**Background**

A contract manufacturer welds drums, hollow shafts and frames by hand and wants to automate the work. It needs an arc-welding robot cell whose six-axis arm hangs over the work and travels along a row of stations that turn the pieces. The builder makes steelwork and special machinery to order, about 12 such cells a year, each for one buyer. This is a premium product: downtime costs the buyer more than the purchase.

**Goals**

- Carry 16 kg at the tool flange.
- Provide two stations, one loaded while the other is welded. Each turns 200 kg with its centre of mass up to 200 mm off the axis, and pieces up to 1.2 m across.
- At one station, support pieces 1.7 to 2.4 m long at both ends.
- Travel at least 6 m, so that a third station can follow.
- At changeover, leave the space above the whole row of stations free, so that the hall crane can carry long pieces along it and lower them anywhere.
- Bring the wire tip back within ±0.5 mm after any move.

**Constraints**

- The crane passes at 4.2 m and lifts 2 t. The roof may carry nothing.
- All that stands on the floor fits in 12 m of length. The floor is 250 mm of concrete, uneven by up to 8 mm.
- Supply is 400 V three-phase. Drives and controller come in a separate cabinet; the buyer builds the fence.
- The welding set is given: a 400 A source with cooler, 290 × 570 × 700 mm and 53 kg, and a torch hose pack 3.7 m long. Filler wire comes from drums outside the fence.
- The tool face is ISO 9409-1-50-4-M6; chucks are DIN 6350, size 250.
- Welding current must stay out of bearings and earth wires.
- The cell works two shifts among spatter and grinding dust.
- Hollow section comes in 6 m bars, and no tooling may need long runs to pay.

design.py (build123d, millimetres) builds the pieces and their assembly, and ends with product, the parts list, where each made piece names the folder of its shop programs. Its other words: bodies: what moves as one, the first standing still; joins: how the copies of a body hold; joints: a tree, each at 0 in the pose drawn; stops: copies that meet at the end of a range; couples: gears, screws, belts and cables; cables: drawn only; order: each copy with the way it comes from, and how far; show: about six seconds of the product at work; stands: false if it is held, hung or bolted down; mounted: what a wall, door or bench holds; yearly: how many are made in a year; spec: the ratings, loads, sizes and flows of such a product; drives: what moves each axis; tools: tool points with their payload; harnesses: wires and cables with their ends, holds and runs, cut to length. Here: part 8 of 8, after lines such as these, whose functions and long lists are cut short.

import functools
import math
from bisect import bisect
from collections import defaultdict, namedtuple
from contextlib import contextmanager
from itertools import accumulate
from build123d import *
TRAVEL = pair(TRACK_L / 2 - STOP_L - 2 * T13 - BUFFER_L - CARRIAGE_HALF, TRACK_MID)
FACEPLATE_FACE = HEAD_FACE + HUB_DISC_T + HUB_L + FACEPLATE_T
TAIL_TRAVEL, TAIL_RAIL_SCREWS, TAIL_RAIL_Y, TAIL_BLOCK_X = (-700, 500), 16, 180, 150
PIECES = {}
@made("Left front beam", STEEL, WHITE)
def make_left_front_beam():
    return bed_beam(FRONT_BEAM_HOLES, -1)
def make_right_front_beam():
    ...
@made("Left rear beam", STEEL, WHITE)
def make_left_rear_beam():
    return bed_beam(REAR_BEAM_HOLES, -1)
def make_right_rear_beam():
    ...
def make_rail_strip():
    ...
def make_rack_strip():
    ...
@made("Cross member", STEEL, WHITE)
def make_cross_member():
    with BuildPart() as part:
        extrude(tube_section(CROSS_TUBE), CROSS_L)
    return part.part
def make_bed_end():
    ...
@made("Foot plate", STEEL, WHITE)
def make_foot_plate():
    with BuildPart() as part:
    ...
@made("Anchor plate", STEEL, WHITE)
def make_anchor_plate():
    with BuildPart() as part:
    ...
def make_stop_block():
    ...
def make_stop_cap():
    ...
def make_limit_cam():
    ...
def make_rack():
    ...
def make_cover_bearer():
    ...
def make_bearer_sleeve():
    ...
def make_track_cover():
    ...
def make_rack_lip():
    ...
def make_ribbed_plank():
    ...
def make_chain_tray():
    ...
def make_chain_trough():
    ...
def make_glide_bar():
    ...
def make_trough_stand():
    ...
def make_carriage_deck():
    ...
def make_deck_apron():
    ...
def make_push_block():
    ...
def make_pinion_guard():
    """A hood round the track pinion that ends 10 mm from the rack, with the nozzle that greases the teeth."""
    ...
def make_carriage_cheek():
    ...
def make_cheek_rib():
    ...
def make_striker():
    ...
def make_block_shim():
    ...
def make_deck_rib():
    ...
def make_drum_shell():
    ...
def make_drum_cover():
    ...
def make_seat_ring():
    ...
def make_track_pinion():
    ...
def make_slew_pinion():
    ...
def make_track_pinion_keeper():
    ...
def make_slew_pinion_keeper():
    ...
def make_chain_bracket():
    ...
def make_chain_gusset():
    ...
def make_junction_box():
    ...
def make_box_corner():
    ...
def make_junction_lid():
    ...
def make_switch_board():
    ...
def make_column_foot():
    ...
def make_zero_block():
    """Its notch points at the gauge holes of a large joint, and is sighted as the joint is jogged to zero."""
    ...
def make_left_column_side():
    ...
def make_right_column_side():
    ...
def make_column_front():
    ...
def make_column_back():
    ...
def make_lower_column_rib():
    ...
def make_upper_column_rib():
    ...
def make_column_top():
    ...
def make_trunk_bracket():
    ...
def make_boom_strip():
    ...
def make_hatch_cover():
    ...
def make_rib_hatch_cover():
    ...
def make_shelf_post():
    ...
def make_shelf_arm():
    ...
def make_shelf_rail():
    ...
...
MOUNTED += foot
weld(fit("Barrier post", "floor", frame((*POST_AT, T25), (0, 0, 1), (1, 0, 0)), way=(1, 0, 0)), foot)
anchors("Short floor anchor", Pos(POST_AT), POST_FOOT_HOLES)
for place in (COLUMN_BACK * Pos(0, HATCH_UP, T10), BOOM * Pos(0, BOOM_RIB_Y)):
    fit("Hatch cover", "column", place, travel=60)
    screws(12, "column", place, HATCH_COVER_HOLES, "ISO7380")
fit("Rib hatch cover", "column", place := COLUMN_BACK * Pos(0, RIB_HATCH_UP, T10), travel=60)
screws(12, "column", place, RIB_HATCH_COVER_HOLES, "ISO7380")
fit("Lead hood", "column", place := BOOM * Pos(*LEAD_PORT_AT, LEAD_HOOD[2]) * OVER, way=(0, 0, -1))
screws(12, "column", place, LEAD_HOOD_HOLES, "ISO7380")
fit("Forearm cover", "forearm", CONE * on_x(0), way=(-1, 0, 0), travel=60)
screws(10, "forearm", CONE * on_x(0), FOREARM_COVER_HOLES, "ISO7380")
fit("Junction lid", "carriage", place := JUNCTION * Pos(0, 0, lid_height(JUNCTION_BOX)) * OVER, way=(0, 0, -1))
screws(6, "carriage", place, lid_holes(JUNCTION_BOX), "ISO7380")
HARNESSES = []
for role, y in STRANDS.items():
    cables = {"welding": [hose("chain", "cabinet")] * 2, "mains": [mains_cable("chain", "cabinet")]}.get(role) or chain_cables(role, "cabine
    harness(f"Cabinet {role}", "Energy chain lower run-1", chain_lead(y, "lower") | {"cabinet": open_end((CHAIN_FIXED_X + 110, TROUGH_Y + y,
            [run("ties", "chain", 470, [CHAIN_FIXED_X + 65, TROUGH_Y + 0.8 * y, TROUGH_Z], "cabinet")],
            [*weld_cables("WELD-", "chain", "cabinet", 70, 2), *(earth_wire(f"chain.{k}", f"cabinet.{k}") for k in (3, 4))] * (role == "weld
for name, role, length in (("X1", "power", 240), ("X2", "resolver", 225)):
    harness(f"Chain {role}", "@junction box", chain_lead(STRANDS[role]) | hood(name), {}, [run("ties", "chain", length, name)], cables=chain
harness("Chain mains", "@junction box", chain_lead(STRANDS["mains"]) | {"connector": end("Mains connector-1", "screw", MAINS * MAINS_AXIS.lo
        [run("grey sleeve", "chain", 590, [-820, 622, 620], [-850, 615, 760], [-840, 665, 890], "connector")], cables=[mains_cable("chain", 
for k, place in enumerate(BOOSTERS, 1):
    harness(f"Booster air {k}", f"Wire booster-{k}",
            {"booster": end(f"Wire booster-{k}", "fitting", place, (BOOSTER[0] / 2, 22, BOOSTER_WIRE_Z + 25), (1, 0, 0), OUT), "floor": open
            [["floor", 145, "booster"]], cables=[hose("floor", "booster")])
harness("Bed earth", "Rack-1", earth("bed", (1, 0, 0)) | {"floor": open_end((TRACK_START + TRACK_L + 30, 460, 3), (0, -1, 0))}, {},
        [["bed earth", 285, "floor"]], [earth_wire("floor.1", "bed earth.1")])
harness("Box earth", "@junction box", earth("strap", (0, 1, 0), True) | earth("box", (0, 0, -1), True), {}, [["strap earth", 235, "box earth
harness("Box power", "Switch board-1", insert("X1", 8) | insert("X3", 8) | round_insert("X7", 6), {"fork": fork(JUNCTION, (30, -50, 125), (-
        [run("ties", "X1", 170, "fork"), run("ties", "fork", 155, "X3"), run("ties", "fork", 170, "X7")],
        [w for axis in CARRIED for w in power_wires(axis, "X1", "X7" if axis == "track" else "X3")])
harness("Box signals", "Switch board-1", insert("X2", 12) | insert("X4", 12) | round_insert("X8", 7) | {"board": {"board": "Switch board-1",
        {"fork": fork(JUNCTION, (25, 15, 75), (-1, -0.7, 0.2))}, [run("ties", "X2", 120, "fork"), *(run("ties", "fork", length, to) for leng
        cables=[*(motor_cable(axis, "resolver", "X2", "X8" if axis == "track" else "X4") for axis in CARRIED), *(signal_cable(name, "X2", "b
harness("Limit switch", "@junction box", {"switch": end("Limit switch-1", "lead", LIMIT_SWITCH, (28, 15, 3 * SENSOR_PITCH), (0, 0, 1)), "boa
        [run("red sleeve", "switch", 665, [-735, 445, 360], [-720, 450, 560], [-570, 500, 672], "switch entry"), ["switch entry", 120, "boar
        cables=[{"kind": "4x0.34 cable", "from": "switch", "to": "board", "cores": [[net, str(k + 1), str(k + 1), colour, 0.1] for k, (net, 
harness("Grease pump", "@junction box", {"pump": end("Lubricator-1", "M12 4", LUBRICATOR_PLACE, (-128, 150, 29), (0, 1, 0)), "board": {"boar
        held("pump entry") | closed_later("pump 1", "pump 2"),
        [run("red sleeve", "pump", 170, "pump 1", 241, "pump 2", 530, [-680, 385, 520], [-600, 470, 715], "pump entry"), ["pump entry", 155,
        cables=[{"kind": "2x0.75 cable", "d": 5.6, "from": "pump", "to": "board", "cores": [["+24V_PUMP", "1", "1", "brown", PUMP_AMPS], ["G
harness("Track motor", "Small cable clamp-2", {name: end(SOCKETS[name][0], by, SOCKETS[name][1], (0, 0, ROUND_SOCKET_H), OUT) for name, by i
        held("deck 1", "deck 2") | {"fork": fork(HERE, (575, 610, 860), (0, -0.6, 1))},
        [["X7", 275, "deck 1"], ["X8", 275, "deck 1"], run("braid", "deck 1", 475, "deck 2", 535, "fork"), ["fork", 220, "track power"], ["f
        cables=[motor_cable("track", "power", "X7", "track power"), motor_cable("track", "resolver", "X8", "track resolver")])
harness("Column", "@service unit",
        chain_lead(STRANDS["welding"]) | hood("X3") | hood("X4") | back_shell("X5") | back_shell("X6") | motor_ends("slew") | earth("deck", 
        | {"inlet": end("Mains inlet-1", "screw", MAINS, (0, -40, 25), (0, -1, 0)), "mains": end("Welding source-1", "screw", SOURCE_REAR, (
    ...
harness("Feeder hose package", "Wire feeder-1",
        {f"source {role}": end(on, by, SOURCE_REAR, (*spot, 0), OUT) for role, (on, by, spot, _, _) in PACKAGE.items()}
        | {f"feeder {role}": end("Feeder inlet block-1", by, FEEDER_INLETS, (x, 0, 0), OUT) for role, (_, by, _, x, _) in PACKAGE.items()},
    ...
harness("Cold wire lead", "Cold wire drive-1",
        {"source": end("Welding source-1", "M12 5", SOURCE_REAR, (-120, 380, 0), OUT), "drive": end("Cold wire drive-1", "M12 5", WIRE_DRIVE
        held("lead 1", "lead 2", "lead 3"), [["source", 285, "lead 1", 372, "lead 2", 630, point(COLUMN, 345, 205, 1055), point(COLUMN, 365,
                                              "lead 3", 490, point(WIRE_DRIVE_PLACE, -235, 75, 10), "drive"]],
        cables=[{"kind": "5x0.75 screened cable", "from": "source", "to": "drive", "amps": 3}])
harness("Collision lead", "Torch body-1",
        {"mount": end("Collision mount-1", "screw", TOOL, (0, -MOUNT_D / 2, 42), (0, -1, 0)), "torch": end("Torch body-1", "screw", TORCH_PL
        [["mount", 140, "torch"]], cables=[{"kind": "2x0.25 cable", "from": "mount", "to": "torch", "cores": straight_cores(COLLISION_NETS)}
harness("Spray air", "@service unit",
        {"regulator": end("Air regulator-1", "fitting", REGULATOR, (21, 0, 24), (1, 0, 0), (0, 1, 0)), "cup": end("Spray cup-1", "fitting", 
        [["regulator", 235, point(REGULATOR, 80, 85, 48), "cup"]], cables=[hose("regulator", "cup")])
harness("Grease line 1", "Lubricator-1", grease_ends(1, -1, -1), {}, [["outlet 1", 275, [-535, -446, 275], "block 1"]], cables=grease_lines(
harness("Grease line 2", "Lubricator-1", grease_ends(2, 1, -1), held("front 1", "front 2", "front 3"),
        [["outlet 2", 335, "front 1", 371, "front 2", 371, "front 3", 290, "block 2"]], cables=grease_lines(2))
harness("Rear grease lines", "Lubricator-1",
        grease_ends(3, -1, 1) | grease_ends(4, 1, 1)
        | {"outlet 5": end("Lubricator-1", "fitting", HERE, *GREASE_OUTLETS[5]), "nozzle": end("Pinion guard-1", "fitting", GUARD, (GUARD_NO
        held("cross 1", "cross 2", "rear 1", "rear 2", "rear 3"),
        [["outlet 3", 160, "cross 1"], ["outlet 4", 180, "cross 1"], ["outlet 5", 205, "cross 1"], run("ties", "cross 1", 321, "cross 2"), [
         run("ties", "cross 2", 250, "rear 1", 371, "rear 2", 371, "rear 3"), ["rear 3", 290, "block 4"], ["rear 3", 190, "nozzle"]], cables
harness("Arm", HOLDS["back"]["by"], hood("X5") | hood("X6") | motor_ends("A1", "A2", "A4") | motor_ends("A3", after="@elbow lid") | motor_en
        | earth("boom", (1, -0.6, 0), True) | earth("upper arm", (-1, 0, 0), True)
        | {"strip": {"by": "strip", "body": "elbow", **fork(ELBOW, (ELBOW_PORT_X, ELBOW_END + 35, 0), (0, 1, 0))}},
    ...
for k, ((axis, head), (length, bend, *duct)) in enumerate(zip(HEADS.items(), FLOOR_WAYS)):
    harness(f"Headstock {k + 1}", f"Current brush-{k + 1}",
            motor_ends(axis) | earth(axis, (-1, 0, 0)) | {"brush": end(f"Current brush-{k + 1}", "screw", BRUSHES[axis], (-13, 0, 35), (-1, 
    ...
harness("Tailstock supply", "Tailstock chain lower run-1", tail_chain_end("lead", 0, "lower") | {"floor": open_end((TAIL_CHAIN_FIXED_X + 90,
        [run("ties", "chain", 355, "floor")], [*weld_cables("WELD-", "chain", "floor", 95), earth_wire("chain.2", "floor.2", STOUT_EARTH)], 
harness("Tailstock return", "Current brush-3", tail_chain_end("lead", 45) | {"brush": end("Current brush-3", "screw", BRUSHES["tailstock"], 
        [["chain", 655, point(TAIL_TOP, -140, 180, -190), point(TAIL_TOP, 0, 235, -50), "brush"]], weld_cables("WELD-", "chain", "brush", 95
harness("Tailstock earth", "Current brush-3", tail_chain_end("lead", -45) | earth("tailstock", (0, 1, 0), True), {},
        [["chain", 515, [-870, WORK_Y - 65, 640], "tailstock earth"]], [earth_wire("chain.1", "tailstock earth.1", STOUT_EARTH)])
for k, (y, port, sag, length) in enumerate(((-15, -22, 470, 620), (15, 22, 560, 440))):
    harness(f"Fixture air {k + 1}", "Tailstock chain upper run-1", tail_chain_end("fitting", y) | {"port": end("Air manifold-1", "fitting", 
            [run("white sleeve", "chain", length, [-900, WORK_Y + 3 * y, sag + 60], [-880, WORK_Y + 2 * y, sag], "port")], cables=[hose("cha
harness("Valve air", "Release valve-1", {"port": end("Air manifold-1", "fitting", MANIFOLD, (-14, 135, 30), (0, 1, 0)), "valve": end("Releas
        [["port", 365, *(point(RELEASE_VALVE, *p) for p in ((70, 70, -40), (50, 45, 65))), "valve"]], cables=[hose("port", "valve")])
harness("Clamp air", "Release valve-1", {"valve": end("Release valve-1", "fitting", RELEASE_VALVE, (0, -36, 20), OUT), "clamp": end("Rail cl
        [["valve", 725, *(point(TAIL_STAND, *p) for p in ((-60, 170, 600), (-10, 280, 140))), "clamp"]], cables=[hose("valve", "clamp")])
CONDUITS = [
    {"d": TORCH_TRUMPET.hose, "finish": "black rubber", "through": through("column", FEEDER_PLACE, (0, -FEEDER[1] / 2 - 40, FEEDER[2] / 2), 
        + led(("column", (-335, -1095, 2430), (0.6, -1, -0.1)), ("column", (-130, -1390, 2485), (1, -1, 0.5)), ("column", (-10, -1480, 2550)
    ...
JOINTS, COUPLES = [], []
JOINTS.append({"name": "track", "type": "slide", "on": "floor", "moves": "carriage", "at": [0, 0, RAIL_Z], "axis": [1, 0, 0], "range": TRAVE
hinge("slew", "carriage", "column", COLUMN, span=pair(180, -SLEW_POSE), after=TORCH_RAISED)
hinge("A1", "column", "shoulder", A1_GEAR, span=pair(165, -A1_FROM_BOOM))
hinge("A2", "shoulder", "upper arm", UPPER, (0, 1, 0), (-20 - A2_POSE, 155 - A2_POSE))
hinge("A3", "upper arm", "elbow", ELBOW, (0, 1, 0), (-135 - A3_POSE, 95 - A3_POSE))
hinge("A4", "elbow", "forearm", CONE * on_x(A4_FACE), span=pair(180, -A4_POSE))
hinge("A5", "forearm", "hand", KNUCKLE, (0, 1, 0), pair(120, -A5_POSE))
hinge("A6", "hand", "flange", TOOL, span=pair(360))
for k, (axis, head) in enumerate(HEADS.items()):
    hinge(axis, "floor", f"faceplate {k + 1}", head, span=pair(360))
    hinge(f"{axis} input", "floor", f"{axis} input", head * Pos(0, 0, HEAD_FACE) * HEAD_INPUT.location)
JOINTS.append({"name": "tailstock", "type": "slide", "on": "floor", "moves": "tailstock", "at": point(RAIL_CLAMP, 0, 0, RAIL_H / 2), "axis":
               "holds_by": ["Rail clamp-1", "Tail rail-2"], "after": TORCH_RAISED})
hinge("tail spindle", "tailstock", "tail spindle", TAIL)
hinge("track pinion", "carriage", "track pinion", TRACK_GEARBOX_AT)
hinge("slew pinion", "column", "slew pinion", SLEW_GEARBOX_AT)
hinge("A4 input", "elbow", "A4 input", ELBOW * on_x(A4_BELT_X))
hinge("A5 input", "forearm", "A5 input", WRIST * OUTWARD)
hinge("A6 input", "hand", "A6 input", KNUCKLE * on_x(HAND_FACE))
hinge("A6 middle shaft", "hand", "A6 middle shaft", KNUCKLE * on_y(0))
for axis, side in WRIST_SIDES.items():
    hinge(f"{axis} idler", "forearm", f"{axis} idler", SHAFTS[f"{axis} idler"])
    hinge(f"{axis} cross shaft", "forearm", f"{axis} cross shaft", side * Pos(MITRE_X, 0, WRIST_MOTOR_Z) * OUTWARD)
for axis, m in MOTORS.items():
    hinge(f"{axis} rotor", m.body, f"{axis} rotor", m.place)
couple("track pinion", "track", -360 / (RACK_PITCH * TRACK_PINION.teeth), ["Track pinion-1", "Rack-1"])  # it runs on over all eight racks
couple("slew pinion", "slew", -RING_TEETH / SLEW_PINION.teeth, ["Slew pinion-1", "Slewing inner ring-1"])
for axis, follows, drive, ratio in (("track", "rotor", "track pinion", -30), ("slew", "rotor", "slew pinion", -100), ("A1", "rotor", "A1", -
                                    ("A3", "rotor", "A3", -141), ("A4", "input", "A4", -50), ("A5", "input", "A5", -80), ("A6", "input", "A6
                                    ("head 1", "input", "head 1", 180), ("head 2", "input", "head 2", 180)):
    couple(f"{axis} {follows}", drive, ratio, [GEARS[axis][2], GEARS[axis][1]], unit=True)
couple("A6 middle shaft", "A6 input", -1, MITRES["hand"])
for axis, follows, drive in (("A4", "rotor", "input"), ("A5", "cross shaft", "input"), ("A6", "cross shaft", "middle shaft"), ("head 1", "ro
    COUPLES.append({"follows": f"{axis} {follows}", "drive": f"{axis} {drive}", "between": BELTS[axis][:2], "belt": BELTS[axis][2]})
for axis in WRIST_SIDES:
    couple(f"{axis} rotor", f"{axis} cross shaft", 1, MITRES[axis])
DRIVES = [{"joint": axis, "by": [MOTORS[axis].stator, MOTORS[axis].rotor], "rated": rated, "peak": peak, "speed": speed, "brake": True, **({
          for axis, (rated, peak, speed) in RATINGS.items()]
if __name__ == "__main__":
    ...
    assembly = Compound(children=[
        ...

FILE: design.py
        *[place * make_bed_end() for place in PLACES["Bed end"]],  # Bed end
        *[place * make_stop_block() for place in PLACES["Stop block"]],  # Stop block
        *[place * make_stop_cap() for place in PLACES["Stop cap"]],  # Stop cap
        *[place * make_right_front_beam() for place in PLACES["Right front beam"]],  # Right front beam
        *[place * make_right_rear_beam() for place in PLACES["Right rear beam"]],  # Right rear beam
        *[place * make_rail_strip() for place in PLACES["Rail strip"]],  # Rail strip
        *[place * make_rack_strip() for place in PLACES["Rack strip"]],  # Rack strip
        *[place * MAKERS["Floor anchor"]() for place in PLACES["Floor anchor"]],  # Floor anchor
        *[place * MAKERS["Set screw M16x30"]() for place in PLACES["Set screw M16x30"]],  # Set screw M16x30
        *[place * MAKERS["Rail"]() for place in PLACES["Rail"]],  # Rail
        *[place * MAKERS["Cap screw M12x45"]() for place in PLACES["Cap screw M12x45"]],  # Cap screw M12x45
        *[place * make_guide_block() for place in PLACES["Guide block"]],  # Guide block
        *[place * make_buffer() for place in PLACES["Buffer"]],  # Buffer
        *[place * MAKERS["Hexagon bolt M6x10"]() for place in PLACES["Hexagon bolt M6x10"]],  # Hexagon bolt M6x10
        *[place * make_limit_cam() for place in PLACES["Limit cam"]],  # Limit cam
        *[place * MAKERS["Button screw M6x30"]() for place in PLACES["Button screw M6x30"]],  # Button screw M6x30
        *[place * make_rack() for place in PLACES["Rack"]],  # Rack
        *[place * MAKERS["Hexagon bolt M10x50"]() for place in PLACES["Hexagon bolt M10x50"]],  # Hexagon bolt M10x50
        *[place * make_cover_bearer() for place in PLACES["Cover bearer"]],  # Cover bearer
        *[place * make_bearer_sleeve() for place in PLACES["Bearer sleeve"]],  # Bearer sleeve
        *[place * make_ribbed_plank() for place in PLACES["Ribbed plank"]],  # Ribbed plank
        *[place * MAKERS["Cap screw M6x65"]() for place in PLACES["Cap screw M6x65"]],  # Cap screw M6x65
        *[place * make_track_cover() for place in PLACES["Track cover"]],  # Track cover
        *[place * make_trough_stand() for place in PLACES["Trough stand"]],  # Trough stand
        *[place * MAKERS["Small floor anchor"]() for place in PLACES["Small floor anchor"]],  # Small floor anchor
        *[place * make_wire_booster() for place in PLACES["Wire booster"]],  # Wire booster
        *[place * MAKERS["Chain anchor"]() for place in PLACES["Chain anchor"]],  # Chain anchor
        *[place * make_chain_tray() for place in PLACES["Chain tray"]],  # Chain tray
        *[place * MAKERS["Countersunk screw M4x10"]() for place in PLACES["Countersunk screw M4x10"]],  # Countersunk screw M4x10
        *[place * make_chain_trough() for place in PLACES["Chain trough"]],  # Chain trough
        *[place * make_port_edging() for place in PLACES["Port edging"]],  # Port edging
        *[place * make_glide_bar() for place in PLACES["Glide bar"]],  # Glide bar
        *[place * MAKERS["Button screw M6x16"]() for place in PLACES["Button screw M6x16"]],  # Button screw M6x16
        *[place * make_block_shim() for place in PLACES["Block shim"]],  # Block shim
        *[place * make_carriage_deck() for place in PLACES["Carriage deck"]],  # Carriage deck
        *[place * make_deck_apron() for place in PLACES["Deck apron"]],  # Deck apron
        *[place * make_push_block() for place in PLACES["Push block"]],  # Push block
        *[place * make_carriage_cheek() for place in PLACES["Carriage cheek"]],  # Carriage cheek
        *[place * make_deck_rib() for place in PLACES["Deck rib"]],  # Deck rib
        *[place * make_cheek_rib() for place in PLACES["Cheek rib"]],  # Cheek rib
        *[place * make_striker() for place in PLACES["Striker"]],  # Striker
        *[place * make_drum_shell() for place in PLACES["Drum shell"]],  # Drum shell
        *[place * make_seat_ring() for place in PLACES["Seat ring"]],  # Seat ring
        *[place * MAKERS["Triple line clamp"]() for place in PLACES["Triple line clamp"]],  # Triple line clamp
        *[place * MAKERS["Cap screw M4x18"]() for place in PLACES["Cap screw M4x18"]],  # Cap screw M4x18
        *[place * MAKERS["Grease line clamp"]() for place in PLACES["Grease line clamp"]],  # Grease line clamp
        *[place * MAKERS["Lead clamp"]() for place in PLACES["Lead clamp"]],  # Lead clamp
        *[place * MAKERS["Track gearbox case"]() for place in PLACES["Track gearbox case"]],  # Track gearbox case
        *[place * MAKERS["Track gearbox output"]() for place in PLACES["Track gearbox output"]],  # Track gearbox output
        *[place * MAKERS["Track gearbox input"]() for place in PLACES["Track gearbox input"]],  # Track gearbox input
        *[place * MAKERS["Cap screw M10x45"]() for place in PLACES["Cap screw M10x45"]],  # Cap screw M10x45
        *[place * make_track_pinion() for place in PLACES["Track pinion"]],  # Track pinion
        *[place * make_track_pinion_keeper() for place in PLACES["Track pinion keeper"]],  # Track pinion keeper
        *[place * MAKERS["Hexagon bolt M12x25"]() for place in PLACES["Hexagon bolt M12x25"]],  # Hexagon bolt M12x25
        *[place * MAKERS["Hexagon bolt M10x45"]() for place in PLACES["Hexagon bolt M10x45"]],  # Hexagon bolt M10x45
        *[place * MAKERS["Jam nut"]() for place in PLACES["Jam nut"]],  # Jam nut
        *[place * MAKERS["Large motor stator"]() for place in PLACES["Large motor stator"]],  # Large motor stator
        *[place * MAKERS["Large motor brake"]() for place in PLACES["Large motor brake"]],  # Large motor brake
        *[place * MAKERS["Large motor resolver"]() for place in PLACES["Large motor resolver"]],  # Large motor resolver
        *[place * MAKERS["Large motor rotor"]() for place in PLACES["Large motor rotor"]],  # Large motor rotor
        *[place * MAKERS["Cap screw M8x25"]() for place in PLACES["Cap screw M8x25"]],  # Cap screw M8x25

        *[place * make_pinion_guard() for place in PLACES["Pinion guard"]],  # Pinion guard
        *[place * MAKERS["Washer M6"]() for place in PLACES["Washer M6"]],  # Washer M6
        *[place * MAKERS["Cap screw M6x20"]() for place in PLACES["Cap screw M6x20"]],  # Cap screw M6x20
        *[place * MAKERS["Cap screw M12x35"]() for place in PLACES["Cap screw M12x35"]],  # Cap screw M12x35
        *[place * make_rack_lip() for place in PLACES["Rack lip"]],  # Rack lip
        *[place * make_lubricator() for place in PLACES["Lubricator"]],  # Lubricator
        *[place * MAKERS["Cap screw M8x16"]() for place in PLACES["Cap screw M8x16"]],  # Cap screw M8x16
        *[place * make_lubricator_cartridge() for place in PLACES["Lubricator cartridge"]],  # Lubricator cartridge
        *[place * make_limit_switch() for place in PLACES["Limit switch"]],  # Limit switch
        *[place * MAKERS["Cap screw M6x16"]() for place in PLACES["Cap screw M6x16"]],  # Cap screw M6x16
        *[place * make_chain_bracket() for place in PLACES["Chain bracket"]],  # Chain bracket
        *[place * make_chain_gusset() for place in PLACES["Chain gusset"]],  # Chain gusset
        *[place * make_energy_chain_lower_run() for place in PLACES["Energy chain lower run"]],  # Energy chain lower run
        *[place * make_energy_chain_upper_run() for place in PLACES["Energy chain upper run"]],  # Energy chain upper run
        *[place * MAKERS["Button screw M6x10"]() for place in PLACES["Button screw M6x10"]],  # Button screw M6x10
        *[place * make_lock_nut() for place in PLACES["Lock nut"]],  # Lock nut
        *[place * make_junction_box() for place in PLACES["Junction box"]],  # Junction box
        *[place * make_box_corner() for place in PLACES["Box corner"]],  # Box corner
        *[place * make_clinch_nut() for place in PLACES["Clinch nut"]],  # Clinch nut
        *[place * make_panel_socket() for place in PLACES["Panel socket"]],  # Panel socket
        *[place * make_hood() for place in PLACES["Hood"]],  # Hood
        *[place * MAKERS["Cap screw M4x8"]() for place in PLACES["Cap screw M4x8"]],  # Cap screw M4x8
        *[place * make_round_socket() for place in PLACES["Round socket"]],  # Round socket
        *[place * MAKERS["Box grommet"]() for place in PLACES["Box grommet"]],  # Box grommet
        *[place * make_mains_inlet() for place in PLACES["Mains inlet"]],  # Mains inlet
        *[place * make_mains_connector() for place in PLACES["Mains connector"]],  # Mains connector
        *[place * make_standoff() for place in PLACES["Standoff"]],  # Standoff
        *[place * MAKERS["Cap screw M3x6"]() for place in PLACES["Cap screw M3x6"]],  # Cap screw M3x6
        *[place * make_switch_board() for place in PLACES["Switch board"]],  # Switch board
        *[place * MAKERS["Cap screw M6x12"]() for place in PLACES["Cap screw M6x12"]],  # Cap screw M6x12
        *[place * MAKERS["Pump lead clamp"]() for place in PLACES["Pump lead clamp"]],  # Pump lead clamp
        *[place * MAKERS["Small cable clamp"]() for place in PLACES["Small cable clamp"]],  # Small cable clamp
        *[place * MAKERS["Cap screw M6x40"]() for place in PLACES["Cap screw M6x40"]],  # Cap screw M6x40
        *[place * make_slewing_inner_ring() for place in PLACES["Slewing inner ring"]],  # Slewing inner ring
        *[place * make_slewing_outer_ring() for place in PLACES["Slewing outer ring"]],  # Slewing outer ring
        *[place * MAKERS["Cap screw M16x70"]() for place in PLACES["Cap screw M16x70"]],  # Cap screw M16x70
        *[place * make_grease_nipple() for place in PLACES["Grease nipple"]],  # Grease nipple
        *[place * make_column_foot() for place in PLACES["Column foot"]],  # Column foot
        *[place * make_column_front() for place in PLACES["Column front"]],  # Column front
        *[place * make_lower_column_rib() for place in PLACES["Lower column rib"]],  # Lower column rib
        *[place * make_upper_column_rib() for place in PLACES["Upper column rib"]],  # Upper column rib
        *[place * make_column_top() for place in PLACES["Column top"]],  # Column top
        *[place * make_trunk_bracket() for place in PLACES["Trunk bracket"]],  # Trunk bracket
        *[place * make_left_column_side() for place in PLACES["Left column side"]],  # Left column side
        *[place * make_right_column_side() for place in PLACES["Right column side"]],  # Right column side
        *[place * MAKERS["Hexagon bolt M6x8"]() for place in PLACES["Hexagon bolt M6x8"]],  # Hexagon bolt M6x8
        *[place * make_column_back() for place in PLACES["Column back"]],  # Column back
        *[place * make_boom_strip() for place in PLACES["Boom strip"]],  # Boom strip
        *[place * MAKERS["Boom dowel"]() for place in PLACES["Boom dowel"]],  # Boom dowel
        *[place * MAKERS["Hose grommet"]() for place in PLACES["Hose grommet"]],  # Hose grommet
        *[place * MAKERS["Welding cable clamp"]() for place in PLACES["Welding cable clamp"]],  # Welding cable clamp
        *[place * MAKERS["Cap screw M6x50"]() for place in PLACES["Cap screw M6x50"]],  # Cap screw M6x50
        *[place * MAKERS["Slew gearbox case"]() for place in PLACES["Slew gearbox case"]],  # Slew gearbox case
        *[place * MAKERS["Slew gearbox output"]() for place in PLACES["Slew gearbox output"]],  # Slew gearbox output
        *[place * MAKERS["Slew gearbox input"]() for place in PLACES["Slew gearbox input"]],  # Slew gearbox input
        *[place * make_slew_pinion() for place in PLACES["Slew pinion"]],  # Slew pinion
        *[place * make_slew_pinion_keeper() for place in PLACES["Slew pinion keeper"]],  # Slew pinion keeper
        *[place * MAKERS["Cap screw M16x60"]() for place in PLACES["Cap screw M16x60"]],  # Cap screw M16x60
        *[place * make_zero_block() for place in PLACES["Zero block"]],  # Zero block
        *[place * MAKERS["Cap screw M5x25"]() for place in PLACES["Cap screw M5x25"]],  # Cap screw M5x25
        *[place * make_drum_cover() for place in PLACES["Drum cover"]],  # Drum cover
        *[place * MAKERS["Button screw M6x12"]() for place in PLACES["Button screw M6x12"]],  # Button screw M6x12
        *[place * make_boom_root_plate() for place in PLACES["Boom root plate"]],  # Boom root plate
        *[place * make_boom_side() for place in PLACES["Boom side"]],  # Boom side
        *[place * make_boom_soffit() for place in PLACES["Boom soffit"]],  # Boom soffit
        *[place * make_arm_pad() for place in PLACES["Arm pad"]],  # Arm pad
        *[place * make_boom_brace() for place in PLACES["Boom brace"]],  # Boom brace
        *[place * make_boom_rib() for place in PLACES["Boom rib"]],  # Boom rib
        *[place * make_pad_web() for place in PLACES["Pad web"]],  # Pad web
        *[place * make_boom_chin() for place in PLACES["Boom chin"]],  # Boom chin
        *[place * make_boom_top() for place in PLACES["Boom top"]],  # Boom top
        *[place * make_lead_hanger() for place in PLACES["Lead hanger"]],  # Lead hanger
        *[place * make_boom_tip() for place in PLACES["Boom tip"]],  # Boom tip
        *[place * MAKERS["Base dowel"]() for place in PLACES["Base dowel"]],  # Base dowel
        *[place * MAKERS["Cap screw M20x50"]() for place in PLACES["Cap screw M20x50"]],  # Cap screw M20x50
        *[place * make_riser_tube() for place in PLACES["Riser tube"]],  # Riser tube
        *[place * make_riser_flange() for place in PLACES["Riser flange"]],  # Riser flange
        *[place * make_riser_foot() for place in PLACES["Riser foot"]],  # Riser foot
        *[place * MAKERS["Cap screw M16x45"]() for place in PLACES["Cap screw M16x45"]],  # Cap screw M16x45
        *[place * make_shoulder() for place in PLACES["Shoulder"]],  # Shoulder
        *[place * MAKERS["Set screw M10x10"]() for place in PLACES["Set screw M10x10"]],  # Set screw M10x10
        *[place * MAKERS["A1 reducer case"]() for place in PLACES["A1 reducer case"]],  # A1 reducer case
        *[place * MAKERS["A1 reducer output"]() for place in PLACES["A1 reducer output"]],  # A1 reducer output
        *[place * MAKERS["A1 reducer input"]() for place in PLACES["A1 reducer input"]],  # A1 reducer input
        *[place * MAKERS["Cap screw M10x35"]() for place in PLACES["Cap screw M10x35"]],  # Cap screw M10x35
        *[place * MAKERS["A1 motor stator"]() for place in PLACES["A1 motor stator"]],  # A1 motor stator
        *[place * MAKERS["A1 motor brake"]() for place in PLACES["A1 motor brake"]],  # A1 motor brake
        *[place * MAKERS["A1 motor resolver"]() for place in PLACES["A1 motor resolver"]],  # A1 motor resolver
        *[place * MAKERS["A1 motor rotor"]() for place in PLACES["A1 motor rotor"]],  # A1 motor rotor
        *[place * make_arm_base() for place in PLACES["Arm base"]],  # Arm base
        *[place * MAKERS["Cap screw M12x40"]() for place in PLACES["Cap screw M12x40"]],  # Cap screw M12x40
        *[place * MAKERS["A2 reducer case"]() for place in PLACES["A2 reducer case"]],  # A2 reducer case
        *[place * MAKERS["A2 reducer output"]() for place in PLACES["A2 reducer output"]],  # A2 reducer output
        *[place * MAKERS["A2 reducer input"]() for place in PLACES["A2 reducer input"]],  # A2 reducer input
        *[place * MAKERS["Cap screw M10x40"]() for place in PLACES["Cap screw M10x40"]],  # Cap screw M10x40
        *[place * make_upper_arm() for place in PLACES["Upper arm"]],  # Upper arm
        *[place * MAKERS["Shoulder wiper"]() for place in PLACES["Shoulder wiper"]],  # Shoulder wiper
        *[place * MAKERS["Button screw M4x8"]() for place in PLACES["Button screw M4x8"]],  # Button screw M4x8
        *[place * MAKERS["Elbow wiper"]() for place in PLACES["Elbow wiper"]],  # Elbow wiper
        *[place * make_a2_pressure_ring() for place in PLACES["A2 pressure ring"]],  # A2 pressure ring
        *[place * MAKERS["Cap screw M12x50"]() for place in PLACES["Cap screw M12x50"]],  # Cap screw M12x50
        *[place * make_elbow() for place in PLACES["Elbow"]],  # Elbow
        *[place * MAKERS["A3 reducer case"]() for place in PLACES["A3 reducer case"]],  # A3 reducer case
        *[place * MAKERS["A3 reducer output"]() for place in PLACES["A3 reducer output"]],  # A3 reducer output
        *[place * MAKERS["A3 reducer input"]() for place in PLACES["A3 reducer input"]],  # A3 reducer input
        *[place * MAKERS["Cap screw M8x30"]() for place in PLACES["Cap screw M8x30"]],  # Cap screw M8x30
        *[place * MAKERS["Medium motor stator"]() for place in PLACES["Medium motor stator"]],  # Medium motor stator
        *[place * MAKERS["Medium motor brake"]() for place in PLACES["Medium motor brake"]],  # Medium motor brake
        *[place * MAKERS["Medium motor resolver"]() for place in PLACES["Medium motor resolver"]],  # Medium motor resolver
        *[place * MAKERS["Medium motor rotor"]() for place in PLACES["Medium motor rotor"]],  # Medium motor rotor
        *[place * MAKERS["A4 reducer case"]() for place in PLACES["A4 reducer case"]],  # A4 reducer case
        *[place * MAKERS["A4 reducer output"]() for place in PLACES["A4 reducer output"]],  # A4 reducer output
        *[place * MAKERS["A4 reducer input"]() for place in PLACES["A4 reducer input"]],  # A4 reducer input
        *[place * MAKERS["A4 pulley"]() for place in PLACES["A4 pulley"]],  # A4 pulley
        *[place * MAKERS["Set screw M4x6"]() for place in PLACES["Set screw M4x6"]],  # Set screw M4x6
        *[place * MAKERS["Cap screw M5x20"]() for place in PLACES["Cap screw M5x20"]],  # Cap screw M5x20
        *[place * make_a4_motor_plate() for place in PLACES["A4 motor plate"]],  # A4 motor plate
        *[place * MAKERS["Small motor stator"]() for place in PLACES["Small motor stator"]],  # Small motor stator
        *[place * MAKERS["Small motor brake"]() for place in PLACES["Small motor brake"]],  # Small motor brake
        *[place * MAKERS["Small motor resolver"]() for place in PLACES["Small motor resolver"]],  # Small motor resolver
        *[place * MAKERS["Small motor rotor"]() for place in PLACES["Small motor rotor"]],  # Small motor rotor
        *[place * MAKERS["Cap screw M4x10"]() for place in PLACES["Cap screw M4x10"]],  # Cap screw M4x10
        *[place * MAKERS["Small pulley"]() for place in PLACES["Small pulley"]],  # Small pulley
        *[place * MAKERS["Set screw M4x8"]() for place in PLACES["Set screw M4x8"]],  # Set screw M4x8
        *[place * MAKERS["A4 belt"]() for place in PLACES["A4 belt"]],  # A4 belt
        *[place * MAKERS["Cap screw M5x14"]() for place in PLACES["Cap screw M5x14"]],  # Cap screw M5x14
        *[place * MAKERS["Medium cable clamp"]() for place in PLACES["Medium cable clamp"]],  # Medium cable clamp
        *[place * make_tower_lid() for place in PLACES["Tower lid"]],  # Tower lid
        *[place * MAKERS["Button screw M4x10"]() for place in PLACES["Button screw M4x10"]],  # Button screw M4x10
        *[place * make_forearm() for place in PLACES["Forearm"]],  # Forearm
        *[place * MAKERS["Dowel"]() for place in PLACES["Dowel"]],  # Dowel
        *[place * make_a4_pressure_ring() for place in PLACES["A4 pressure ring"]],  # A4 pressure ring
        *[place * MAKERS["Cap screw M6x25"]() for place in PLACES["Cap screw M6x25"]],  # Cap screw M6x25

        *[place * make_a3_pressure_ring() for place in PLACES["A3 pressure ring"]],  # A3 pressure ring
        *[place * make_shoulder_cap() for place in PLACES["Shoulder cap"]],  # Shoulder cap
        *[place * MAKERS["Button screw M5x12"]() for place in PLACES["Button screw M5x12"]],  # Button screw M5x12
        *[place * make_elbow_cap() for place in PLACES["Elbow cap"]],  # Elbow cap
        *[place * make_wrist_fork() for place in PLACES["Wrist fork"]],  # Wrist fork
        *[place * make_sealing_cap() for place in PLACES["Sealing cap"]],  # Sealing cap
        *[place * make_lead_bridge() for place in PLACES["Lead bridge"]],  # Lead bridge
        *[place * make_mitre_gear() for place in PLACES["Mitre gear"]],  # Mitre gear
        *[place * MAKERS["Set screw M4x5"]() for place in PLACES["Set screw M4x5"]],  # Set screw M4x5
        *[place * MAKERS["Cap screw M4x12"]() for place in PLACES["Cap screw M4x12"]],  # Cap screw M4x12
        *[place * make_hand_housing() for place in PLACES["Hand housing"]],  # Hand housing
        *[place * MAKERS["A5 reducer case"]() for place in PLACES["A5 reducer case"]],  # A5 reducer case
        *[place * MAKERS["A5 reducer output"]() for place in PLACES["A5 reducer output"]],  # A5 reducer output
        *[place * MAKERS["A5 reducer input"]() for place in PLACES["A5 reducer input"]],  # A5 reducer input
        *[place * MAKERS["Cap screw M4x16"]() for place in PLACES["Cap screw M4x16"]],  # Cap screw M4x16
        *[place * MAKERS["Cap screw M5x12"]() for place in PLACES["Cap screw M5x12"]],  # Cap screw M5x12
        *[place * make_trunnion() for place in PLACES["Trunnion"]],  # Trunnion
        *[place * make_cross_shaft() for place in PLACES["Cross shaft"]],  # Cross shaft
        *[place * MAKERS["Bearing 688 outer ring"]() for place in PLACES["Bearing 688 outer ring"]],  # Bearing 688 outer ring
        *[place * MAKERS["Bearing 688 inner ring"]() for place in PLACES["Bearing 688 inner ring"]],  # Bearing 688 inner ring
        *[place * make_parallel_key() for place in PLACES["Parallel key"]],  # Parallel key
        *[place * MAKERS["Cap screw M3x12"]() for place in PLACES["Cap screw M3x12"]],  # Cap screw M3x12
        *[place * MAKERS["Bearing 6805 outer ring"]() for place in PLACES["Bearing 6805 outer ring"]],  # Bearing 6805 outer ring
        *[place * MAKERS["Bearing 6805 inner ring"]() for place in PLACES["Bearing 6805 inner ring"]],  # Bearing 6805 inner ring
        *[place * make_support_cap() for place in PLACES["Support cap"]],  # Support cap
        *[place * MAKERS["A6 reducer case"]() for place in PLACES["A6 reducer case"]],  # A6 reducer case
        *[place * MAKERS["A6 reducer output"]() for place in PLACES["A6 reducer output"]],  # A6 reducer output
        *[place * MAKERS["A6 reducer input"]() for place in PLACES["A6 reducer input"]],  # A6 reducer input
        *[place * make_input_bush() for place in PLACES["Input bush"]],  # Input bush
        *[place * MAKERS["Cap screw M3x14"]() for place in PLACES["Cap screw M3x14"]],  # Cap screw M3x14
        *[place * make_tool_flange() for place in PLACES["Tool flange"]],  # Tool flange
        *[place * make_bearing_cartridge() for place in PLACES["Bearing cartridge"]],  # Bearing cartridge
        *[place * make_idler_plate() for place in PLACES["Idler plate"]],  # Idler plate
        *[place * make_idler_stud() for place in PLACES["Idler stud"]],  # Idler stud
        *[place * make_idler_wheel() for place in PLACES["Idler wheel"]],  # Idler wheel
        *[place * MAKERS["Wrist belt"]() for place in PLACES["Wrist belt"]],  # Wrist belt
        *[place * make_wrist_cover() for place in PLACES["Wrist cover"]],  # Wrist cover
        *[place * MAKERS["Cap screw M4x35"]() for place in PLACES["Cap screw M4x35"]],  # Cap screw M4x35
        *[place * MAKERS["Cap screw M16x50"]() for place in PLACES["Cap screw M16x50"]],  # Cap screw M16x50
        *[place * make_collision_mount() for place in PLACES["Collision mount"]],  # Collision mount
        *[place * make_collision_mount_boot() for place in PLACES["Collision mount boot"]],  # Collision mount boot
        *[place * make_torch_arm() for place in PLACES["Torch arm"]],  # Torch arm
        *[place * make_diamond_pin() for place in PLACES["Diamond pin"]],  # Diamond pin
        *[place * make_torch_body() for place in PLACES["Torch body"]],  # Torch body
        *[place * make_torch_neck() for place in PLACES["Torch neck"]],  # Torch neck
        *[place * make_gas_nozzle() for place in PLACES["Gas nozzle"]],  # Gas nozzle
        *[place * MAKERS["Cap screw M6x30"]() for place in PLACES["Cap screw M6x30"]],  # Cap screw M6x30
        *[place * make_cold_wire_guide() for place in PLACES["Cold wire guide"]],  # Cold wire guide
        *[place * make_shelf_rail() for place in PLACES["Shelf rail"]],  # Shelf rail
        *[place * make_shelf_arm() for place in PLACES["Shelf arm"]],  # Shelf arm
        *[place * make_shelf_post() for place in PLACES["Shelf post"]],  # Shelf post
        *[place * make_shelf_brace() for place in PLACES["Shelf brace"]],  # Shelf brace
        *[place * make_tube_plug() for place in PLACES["Tube plug"]],  # Tube plug
        *[place * MAKERS["Cap screw M8x12"]() for place in PLACES["Cap screw M8x12"]],  # Cap screw M8x12
        *[place * make_cooler() for place in PLACES["Cooler"]],  # Cooler
        *[place * make_cooler_side() for place in PLACES["Cooler side"]],  # Cooler side
        *[place * make_welding_source() for place in PLACES["Welding source"]],  # Welding source
        *[place * make_source_display() for place in PLACES["Source display"]],  # Source display
        *[place * make_source_socket_panel() for place in PLACES["Source socket panel"]],  # Source socket panel
        *[place * make_source_side() for place in PLACES["Source side"]],  # Source side
        *[place * make_near_outrigger() for place in PLACES["Near outrigger"]],  # Near outrigger
        *[place * make_outrigger_plate() for place in PLACES["Outrigger plate"]],  # Outrigger plate
        *[place * make_feeder_post() for place in PLACES["Feeder post"]],  # Feeder post
        *[place * make_feeder_plate() for place in PLACES["Feeder plate"]],  # Feeder plate
        *[place * make_far_outrigger() for place in PLACES["Far outrigger"]],  # Far outrigger
        *[place * MAKERS["Cap screw M8x20"]() for place in PLACES["Cap screw M8x20"]],  # Cap screw M8x20
        *[place * make_wire_feeder() for place in PLACES["Wire feeder"]],  # Wire feeder
        *[place * make_feeder_window() for place in PLACES["Feeder window"]],  # Feeder window
        *[place * make_feeder_torch_socket() for place in PLACES["Feeder torch socket"]],  # Feeder torch socket
        *[place * make_feeder_inlet_block() for place in PLACES["Feeder inlet block"]],  # Feeder inlet block
        *[place * make_hose_balancer() for place in PLACES["Hose balancer"]],  # Hose balancer
        *[place * make_balancer_hook() for place in PLACES["Balancer hook"]],  # Balancer hook
        *[place * make_cold_wire_drive() for place in PLACES["Cold wire drive"]],  # Cold wire drive
        *[place * make_service_box() for place in PLACES["Service box"]],  # Service box
        *[place * make_service_bracket() for place in PLACES["Service bracket"]],  # Service bracket
        *[place * make_service_gusset() for place in PLACES["Service gusset"]],  # Service gusset
        *[place * MAKERS["Button screw M6x8"]() for place in PLACES["Button screw M6x8"]],  # Button screw M6x8
        *[place * make_air_regulator() for place in PLACES["Air regulator"]],  # Air regulator
        *[place * make_spray_cup() for place in PLACES["Spray cup"]],  # Spray cup
        *[place * make_service_lid() for place in PLACES["Service lid"]],  # Service lid
        *[place * MAKERS["Button screw M4x6"]() for place in PLACES["Button screw M4x6"]],  # Button screw M4x6
        *[place * make_closed_socket() for place in PLACES["Closed socket"]],  # Closed socket
        *[place * MAKERS["Trunk clamp"]() for place in PLACES["Trunk clamp"]],  # Trunk clamp
        *[place * MAKERS["Column grommet"]() for place in PLACES["Column grommet"]],  # Column grommet
        *[place * MAKERS["Shoulder grommet"]() for place in PLACES["Shoulder grommet"]],  # Shoulder grommet
        *[place * MAKERS["Conduit clamp"]() for place in PLACES["Conduit clamp"]],  # Conduit clamp
        *[place * MAKERS["Cap screw M6x55"]() for place in PLACES["Cap screw M6x55"]],  # Cap screw M6x55
        *[place * make_hose_holder() for place in PLACES["Hose holder"]],  # Hose holder
        *[place * MAKERS["Motor lead clamp"]() for place in PLACES["Motor lead clamp"]],  # Motor lead clamp
        *[place * MAKERS["Cap screw M6x35"]() for place in PLACES["Cap screw M6x35"]],  # Cap screw M6x35
        *[place * make_torch_hose_guide() for place in PLACES["Torch hose guide"]],  # Torch hose guide
        *[place * make_wire_conduit_guide() for place in PLACES["Wire conduit guide"]],  # Wire conduit guide
        *[place * make_cable_duct() for place in PLACES["Cable duct"]],  # Cable duct
        *[place * MAKERS["Cap screw M6x60"]() for place in PLACES["Cap screw M6x60"]],  # Cap screw M6x60
        *[place * MAKERS["Wrist lead clamp"]() for place in PLACES["Wrist lead clamp"]],  # Wrist lead clamp
        *[place * MAKERS["Cap screw M4x20"]() for place in PLACES["Cap screw M4x20"]],  # Cap screw M4x20
        *[place * make_elbow_lid() for place in PLACES["Elbow lid"]],  # Elbow lid
        *[place * MAKERS["Elbow grommet"]() for place in PLACES["Elbow grommet"]],  # Elbow grommet
        *[place * make_head_floor_plate() for place in PLACES["Head floor plate"]],  # Head floor plate
        *[place * MAKERS["Short floor anchor"]() for place in PLACES["Short floor anchor"]],  # Short floor anchor
        *[place * make_pedestal_foot() for place in PLACES["Pedestal foot"]],  # Pedestal foot
        *[place * make_head_web() for place in PLACES["Head web"]],  # Head web
        *[place * make_head_pedestal_flange() for place in PLACES["Head pedestal flange"]],  # Head pedestal flange
        *[place * make_head_top_plate() for place in PLACES["Head top plate"]],  # Head top plate
        *[place * MAKERS["Stud"]() for place in PLACES["Stud"]],  # Stud
        *[place * MAKERS["Washer M16"]() for place in PLACES["Washer M16"]],  # Washer M16
        *[place * MAKERS["Stud nut"]() for place in PLACES["Stud nut"]],  # Stud nut
        *[place * make_head_sole() for place in PLACES["Head sole"]],  # Head sole
        *[place * make_head_front() for place in PLACES["Head front"]],  # Head front
        *[place * make_head_hood() for place in PLACES["Head hood"]],  # Head hood
        *[place * make_motor_plate() for place in PLACES["Motor plate"]],  # Motor plate
        *[place * MAKERS["Head reducer case"]() for place in PLACES["Head reducer case"]],  # Head reducer case
        *[place * MAKERS["Head reducer output"]() for place in PLACES["Head reducer output"]],  # Head reducer output
        *[place * MAKERS["Head reducer input"]() for place in PLACES["Head reducer input"]],  # Head reducer input
        *[place * make_head_back() for place in PLACES["Head back"]],  # Head back
        *[place * make_sight_glass() for place in PLACES["Sight glass"]],  # Sight glass
        *[place * make_nut_bar() for place in PLACES["Nut bar"]],  # Nut bar
        *[place * MAKERS["Head pulley"]() for place in PLACES["Head pulley"]],  # Head pulley
        *[place * MAKERS["Set screw M6x10"]() for place in PLACES["Set screw M6x10"]],  # Set screw M6x10
        *[place * MAKERS["Head belt"]() for place in PLACES["Head belt"]],  # Head belt
        *[place * make_belt_case() for place in PLACES["Belt case"]],  # Belt case
        *[place * make_insulating_disc() for place in PLACES["Insulating disc"]],  # Insulating disc
        *[place * make_brush_pad() for place in PLACES["Brush pad"]],  # Brush pad
        *[place * make_current_brush() for place in PLACES["Current brush"]],  # Current brush
        *[place * MAKERS["Insulating bush M6"]() for place in PLACES["Insulating bush M6"]],  # Insulating bush M6
        *[place * make_faceplate_hub() for place in PLACES["Faceplate hub"]],  # Faceplate hub
        *[place * MAKERS["Insulating bush M12"]() for place in PLACES["Insulating bush M12"]],  # Insulating bush M12
        *[place * MAKERS["Washer M12"]() for place in PLACES["Washer M12"]],  # Washer M12
        *[place * MAKERS["Cap screw M12x70"]() for place in PLACES["Cap screw M12x70"]],  # Cap screw M12x70
        *[place * make_faceplate() for place in PLACES["Faceplate"]],  # Faceplate

        *[place * make_chuck() for place in PLACES["Chuck"]],  # Chuck
        *[place * MAKERS["Cap screw M12x90"]() for place in PLACES["Cap screw M12x90"]],  # Cap screw M12x90
        *[place * make_tail_floor_plate() for place in PLACES["Tail floor plate"]],  # Tail floor plate
        *[place * make_tail_stop() for place in PLACES["Tail stop"]],  # Tail stop
        *[place * MAKERS["Tail rail"]() for place in PLACES["Tail rail"]],  # Tail rail
        *[place * make_rail_clamp() for place in PLACES["Rail clamp"]],  # Rail clamp
        *[place * make_tail_saddle() for place in PLACES["Tail saddle"]],  # Tail saddle
        *[place * make_tail_web() for place in PLACES["Tail web"]],  # Tail web
        *[place * make_tail_pedestal_flange() for place in PLACES["Tail pedestal flange"]],  # Tail pedestal flange
        *[place * make_tail_top_plate() for place in PLACES["Tail top plate"]],  # Tail top plate
        *[place * make_tail_strut() for place in PLACES["Tail strut"]],  # Tail strut
        *[place * make_tail_post() for place in PLACES["Tail post"]],  # Tail post
        *[place * make_tail_shelf() for place in PLACES["Tail shelf"]],  # Tail shelf
        *[place * make_air_manifold() for place in PLACES["Air manifold"]],  # Air manifold
        *[place * make_release_valve() for place in PLACES["Release valve"]],  # Release valve
        *[place * make_tailstock_chain_lower_run() for place in PLACES["Tailstock chain lower run"]],  # Tailstock chain lower run
        *[place * make_tailstock_chain_upper_run() for place in PLACES["Tailstock chain upper run"]],  # Tailstock chain upper run
        *[place * make_pillow_pad() for place in PLACES["Pillow pad"]],  # Pillow pad
        *[place * make_mandrel() for place in PLACES["Mandrel"]],  # Mandrel
        *[place * make_tail_disc() for place in PLACES["Tail disc"]],  # Tail disc
        *[place * MAKERS["Cap screw M8x40"]() for place in PLACES["Cap screw M8x40"]],  # Cap screw M8x40
        *[place * make_back_disc() for place in PLACES["Back disc"]],  # Back disc
        *[place * make_tail_spindle() for place in PLACES["Tail spindle"]],  # Tail spindle
        *[place * make_pillow_block_housing() for place in PLACES["Pillow block housing"]],  # Pillow block housing
        *[place * make_pillow_block_insert() for place in PLACES["Pillow block insert"]],  # Pillow block insert
        *[place * MAKERS["Set screw M6x6"]() for place in PLACES["Set screw M6x6"]],  # Set screw M6x6
        *[place * make_mandrel_collar() for place in PLACES["Mandrel collar"]],  # Mandrel collar
        *[place * MAKERS["Set screw M10x20"]() for place in PLACES["Set screw M10x20"]],  # Set screw M10x20
        *[place * MAKERS["Insulating bush M16"]() for place in PLACES["Insulating bush M16"]],  # Insulating bush M16
        *[place * MAKERS["Cap screw M16x55"]() for place in PLACES["Cap screw M16x55"]],  # Cap screw M16x55
        *[place * make_post_foot() for place in PLACES["Post foot"]],  # Post foot
        *[place * make_barrier_post() for place in PLACES["Barrier post"]],  # Barrier post
        *[place * make_hatch_cover() for place in PLACES["Hatch cover"]],  # Hatch cover
        *[place * make_rib_hatch_cover() for place in PLACES["Rib hatch cover"]],  # Rib hatch cover
        *[place * make_lead_hood() for place in PLACES["Lead hood"]],  # Lead hood
        *[place * make_forearm_cover() for place in PLACES["Forearm cover"]],  # Forearm cover
        *[place * make_junction_lid() for place in PLACES["Junction lid"]],  # Junction lid
    ])

product = {
    "name": "Hanging arc-welding robot on a slewing C-stand and floor track, with positioners",
    "yearly": 12,
    "pieces": PIECES,
    "bodies": BODIES,
    "joins": JOINS,
    "joints": JOINTS,
    "stops": [*({"joint": "track", "at": at, "between": [striker, buffer]} for at, striker, buffer in zip(TRAVEL, STRIKERS, BUFFERS)),
              *({"joint": "tailstock", "at": at, "between": ["Tail saddle-1", stop]} for at, stop in zip(TAIL_TRAVEL, TAIL_STOPS))],
    "couples": COUPLES,
    "drives": DRIVES,
    "tools": [{"on": "Tool flange-1", "at": point(TOOL, 0, 0, 0), "payload_kg": 16},
              *[{"on": f"Faceplate-{k + 1}", "at": point(head, 0, 0, FACEPLATE_FACE), "payload_kg": 200} for k, head in enumerate(HEADS.values())]],
    "harnesses": HARNESSES,
    "cables": CONDUITS,
    "order": STEPS[0],
    "show": [{"move": {"A2": -12, "A3": -8, "A5": -15}, "seconds": 0.8},
             {"move": {"track": 1500, "slew": -15, "A1": -8, "A4": -22, "A6": 60, "tailstock": 450}, "seconds": 1.8},
             {"move": {"A2": 0, "A3": -8, "A5": 0}, "seconds": 0.7},
             {"move": {"head 1": 360, "A6": 90, "A4": -12}, "seconds": 1.8, "steady": True},
             {"move": {"track": 2300, "slew": 10, "A1": 95, "A2": -35, "A3": 10, "A5": -40, "A4": 20, "head 2": 120}, "seconds": 1.8}],
    "stands": False,
    "mounted": MOUNTED,
    "spec": {"grams": 5000e3, "volts": 400},
}
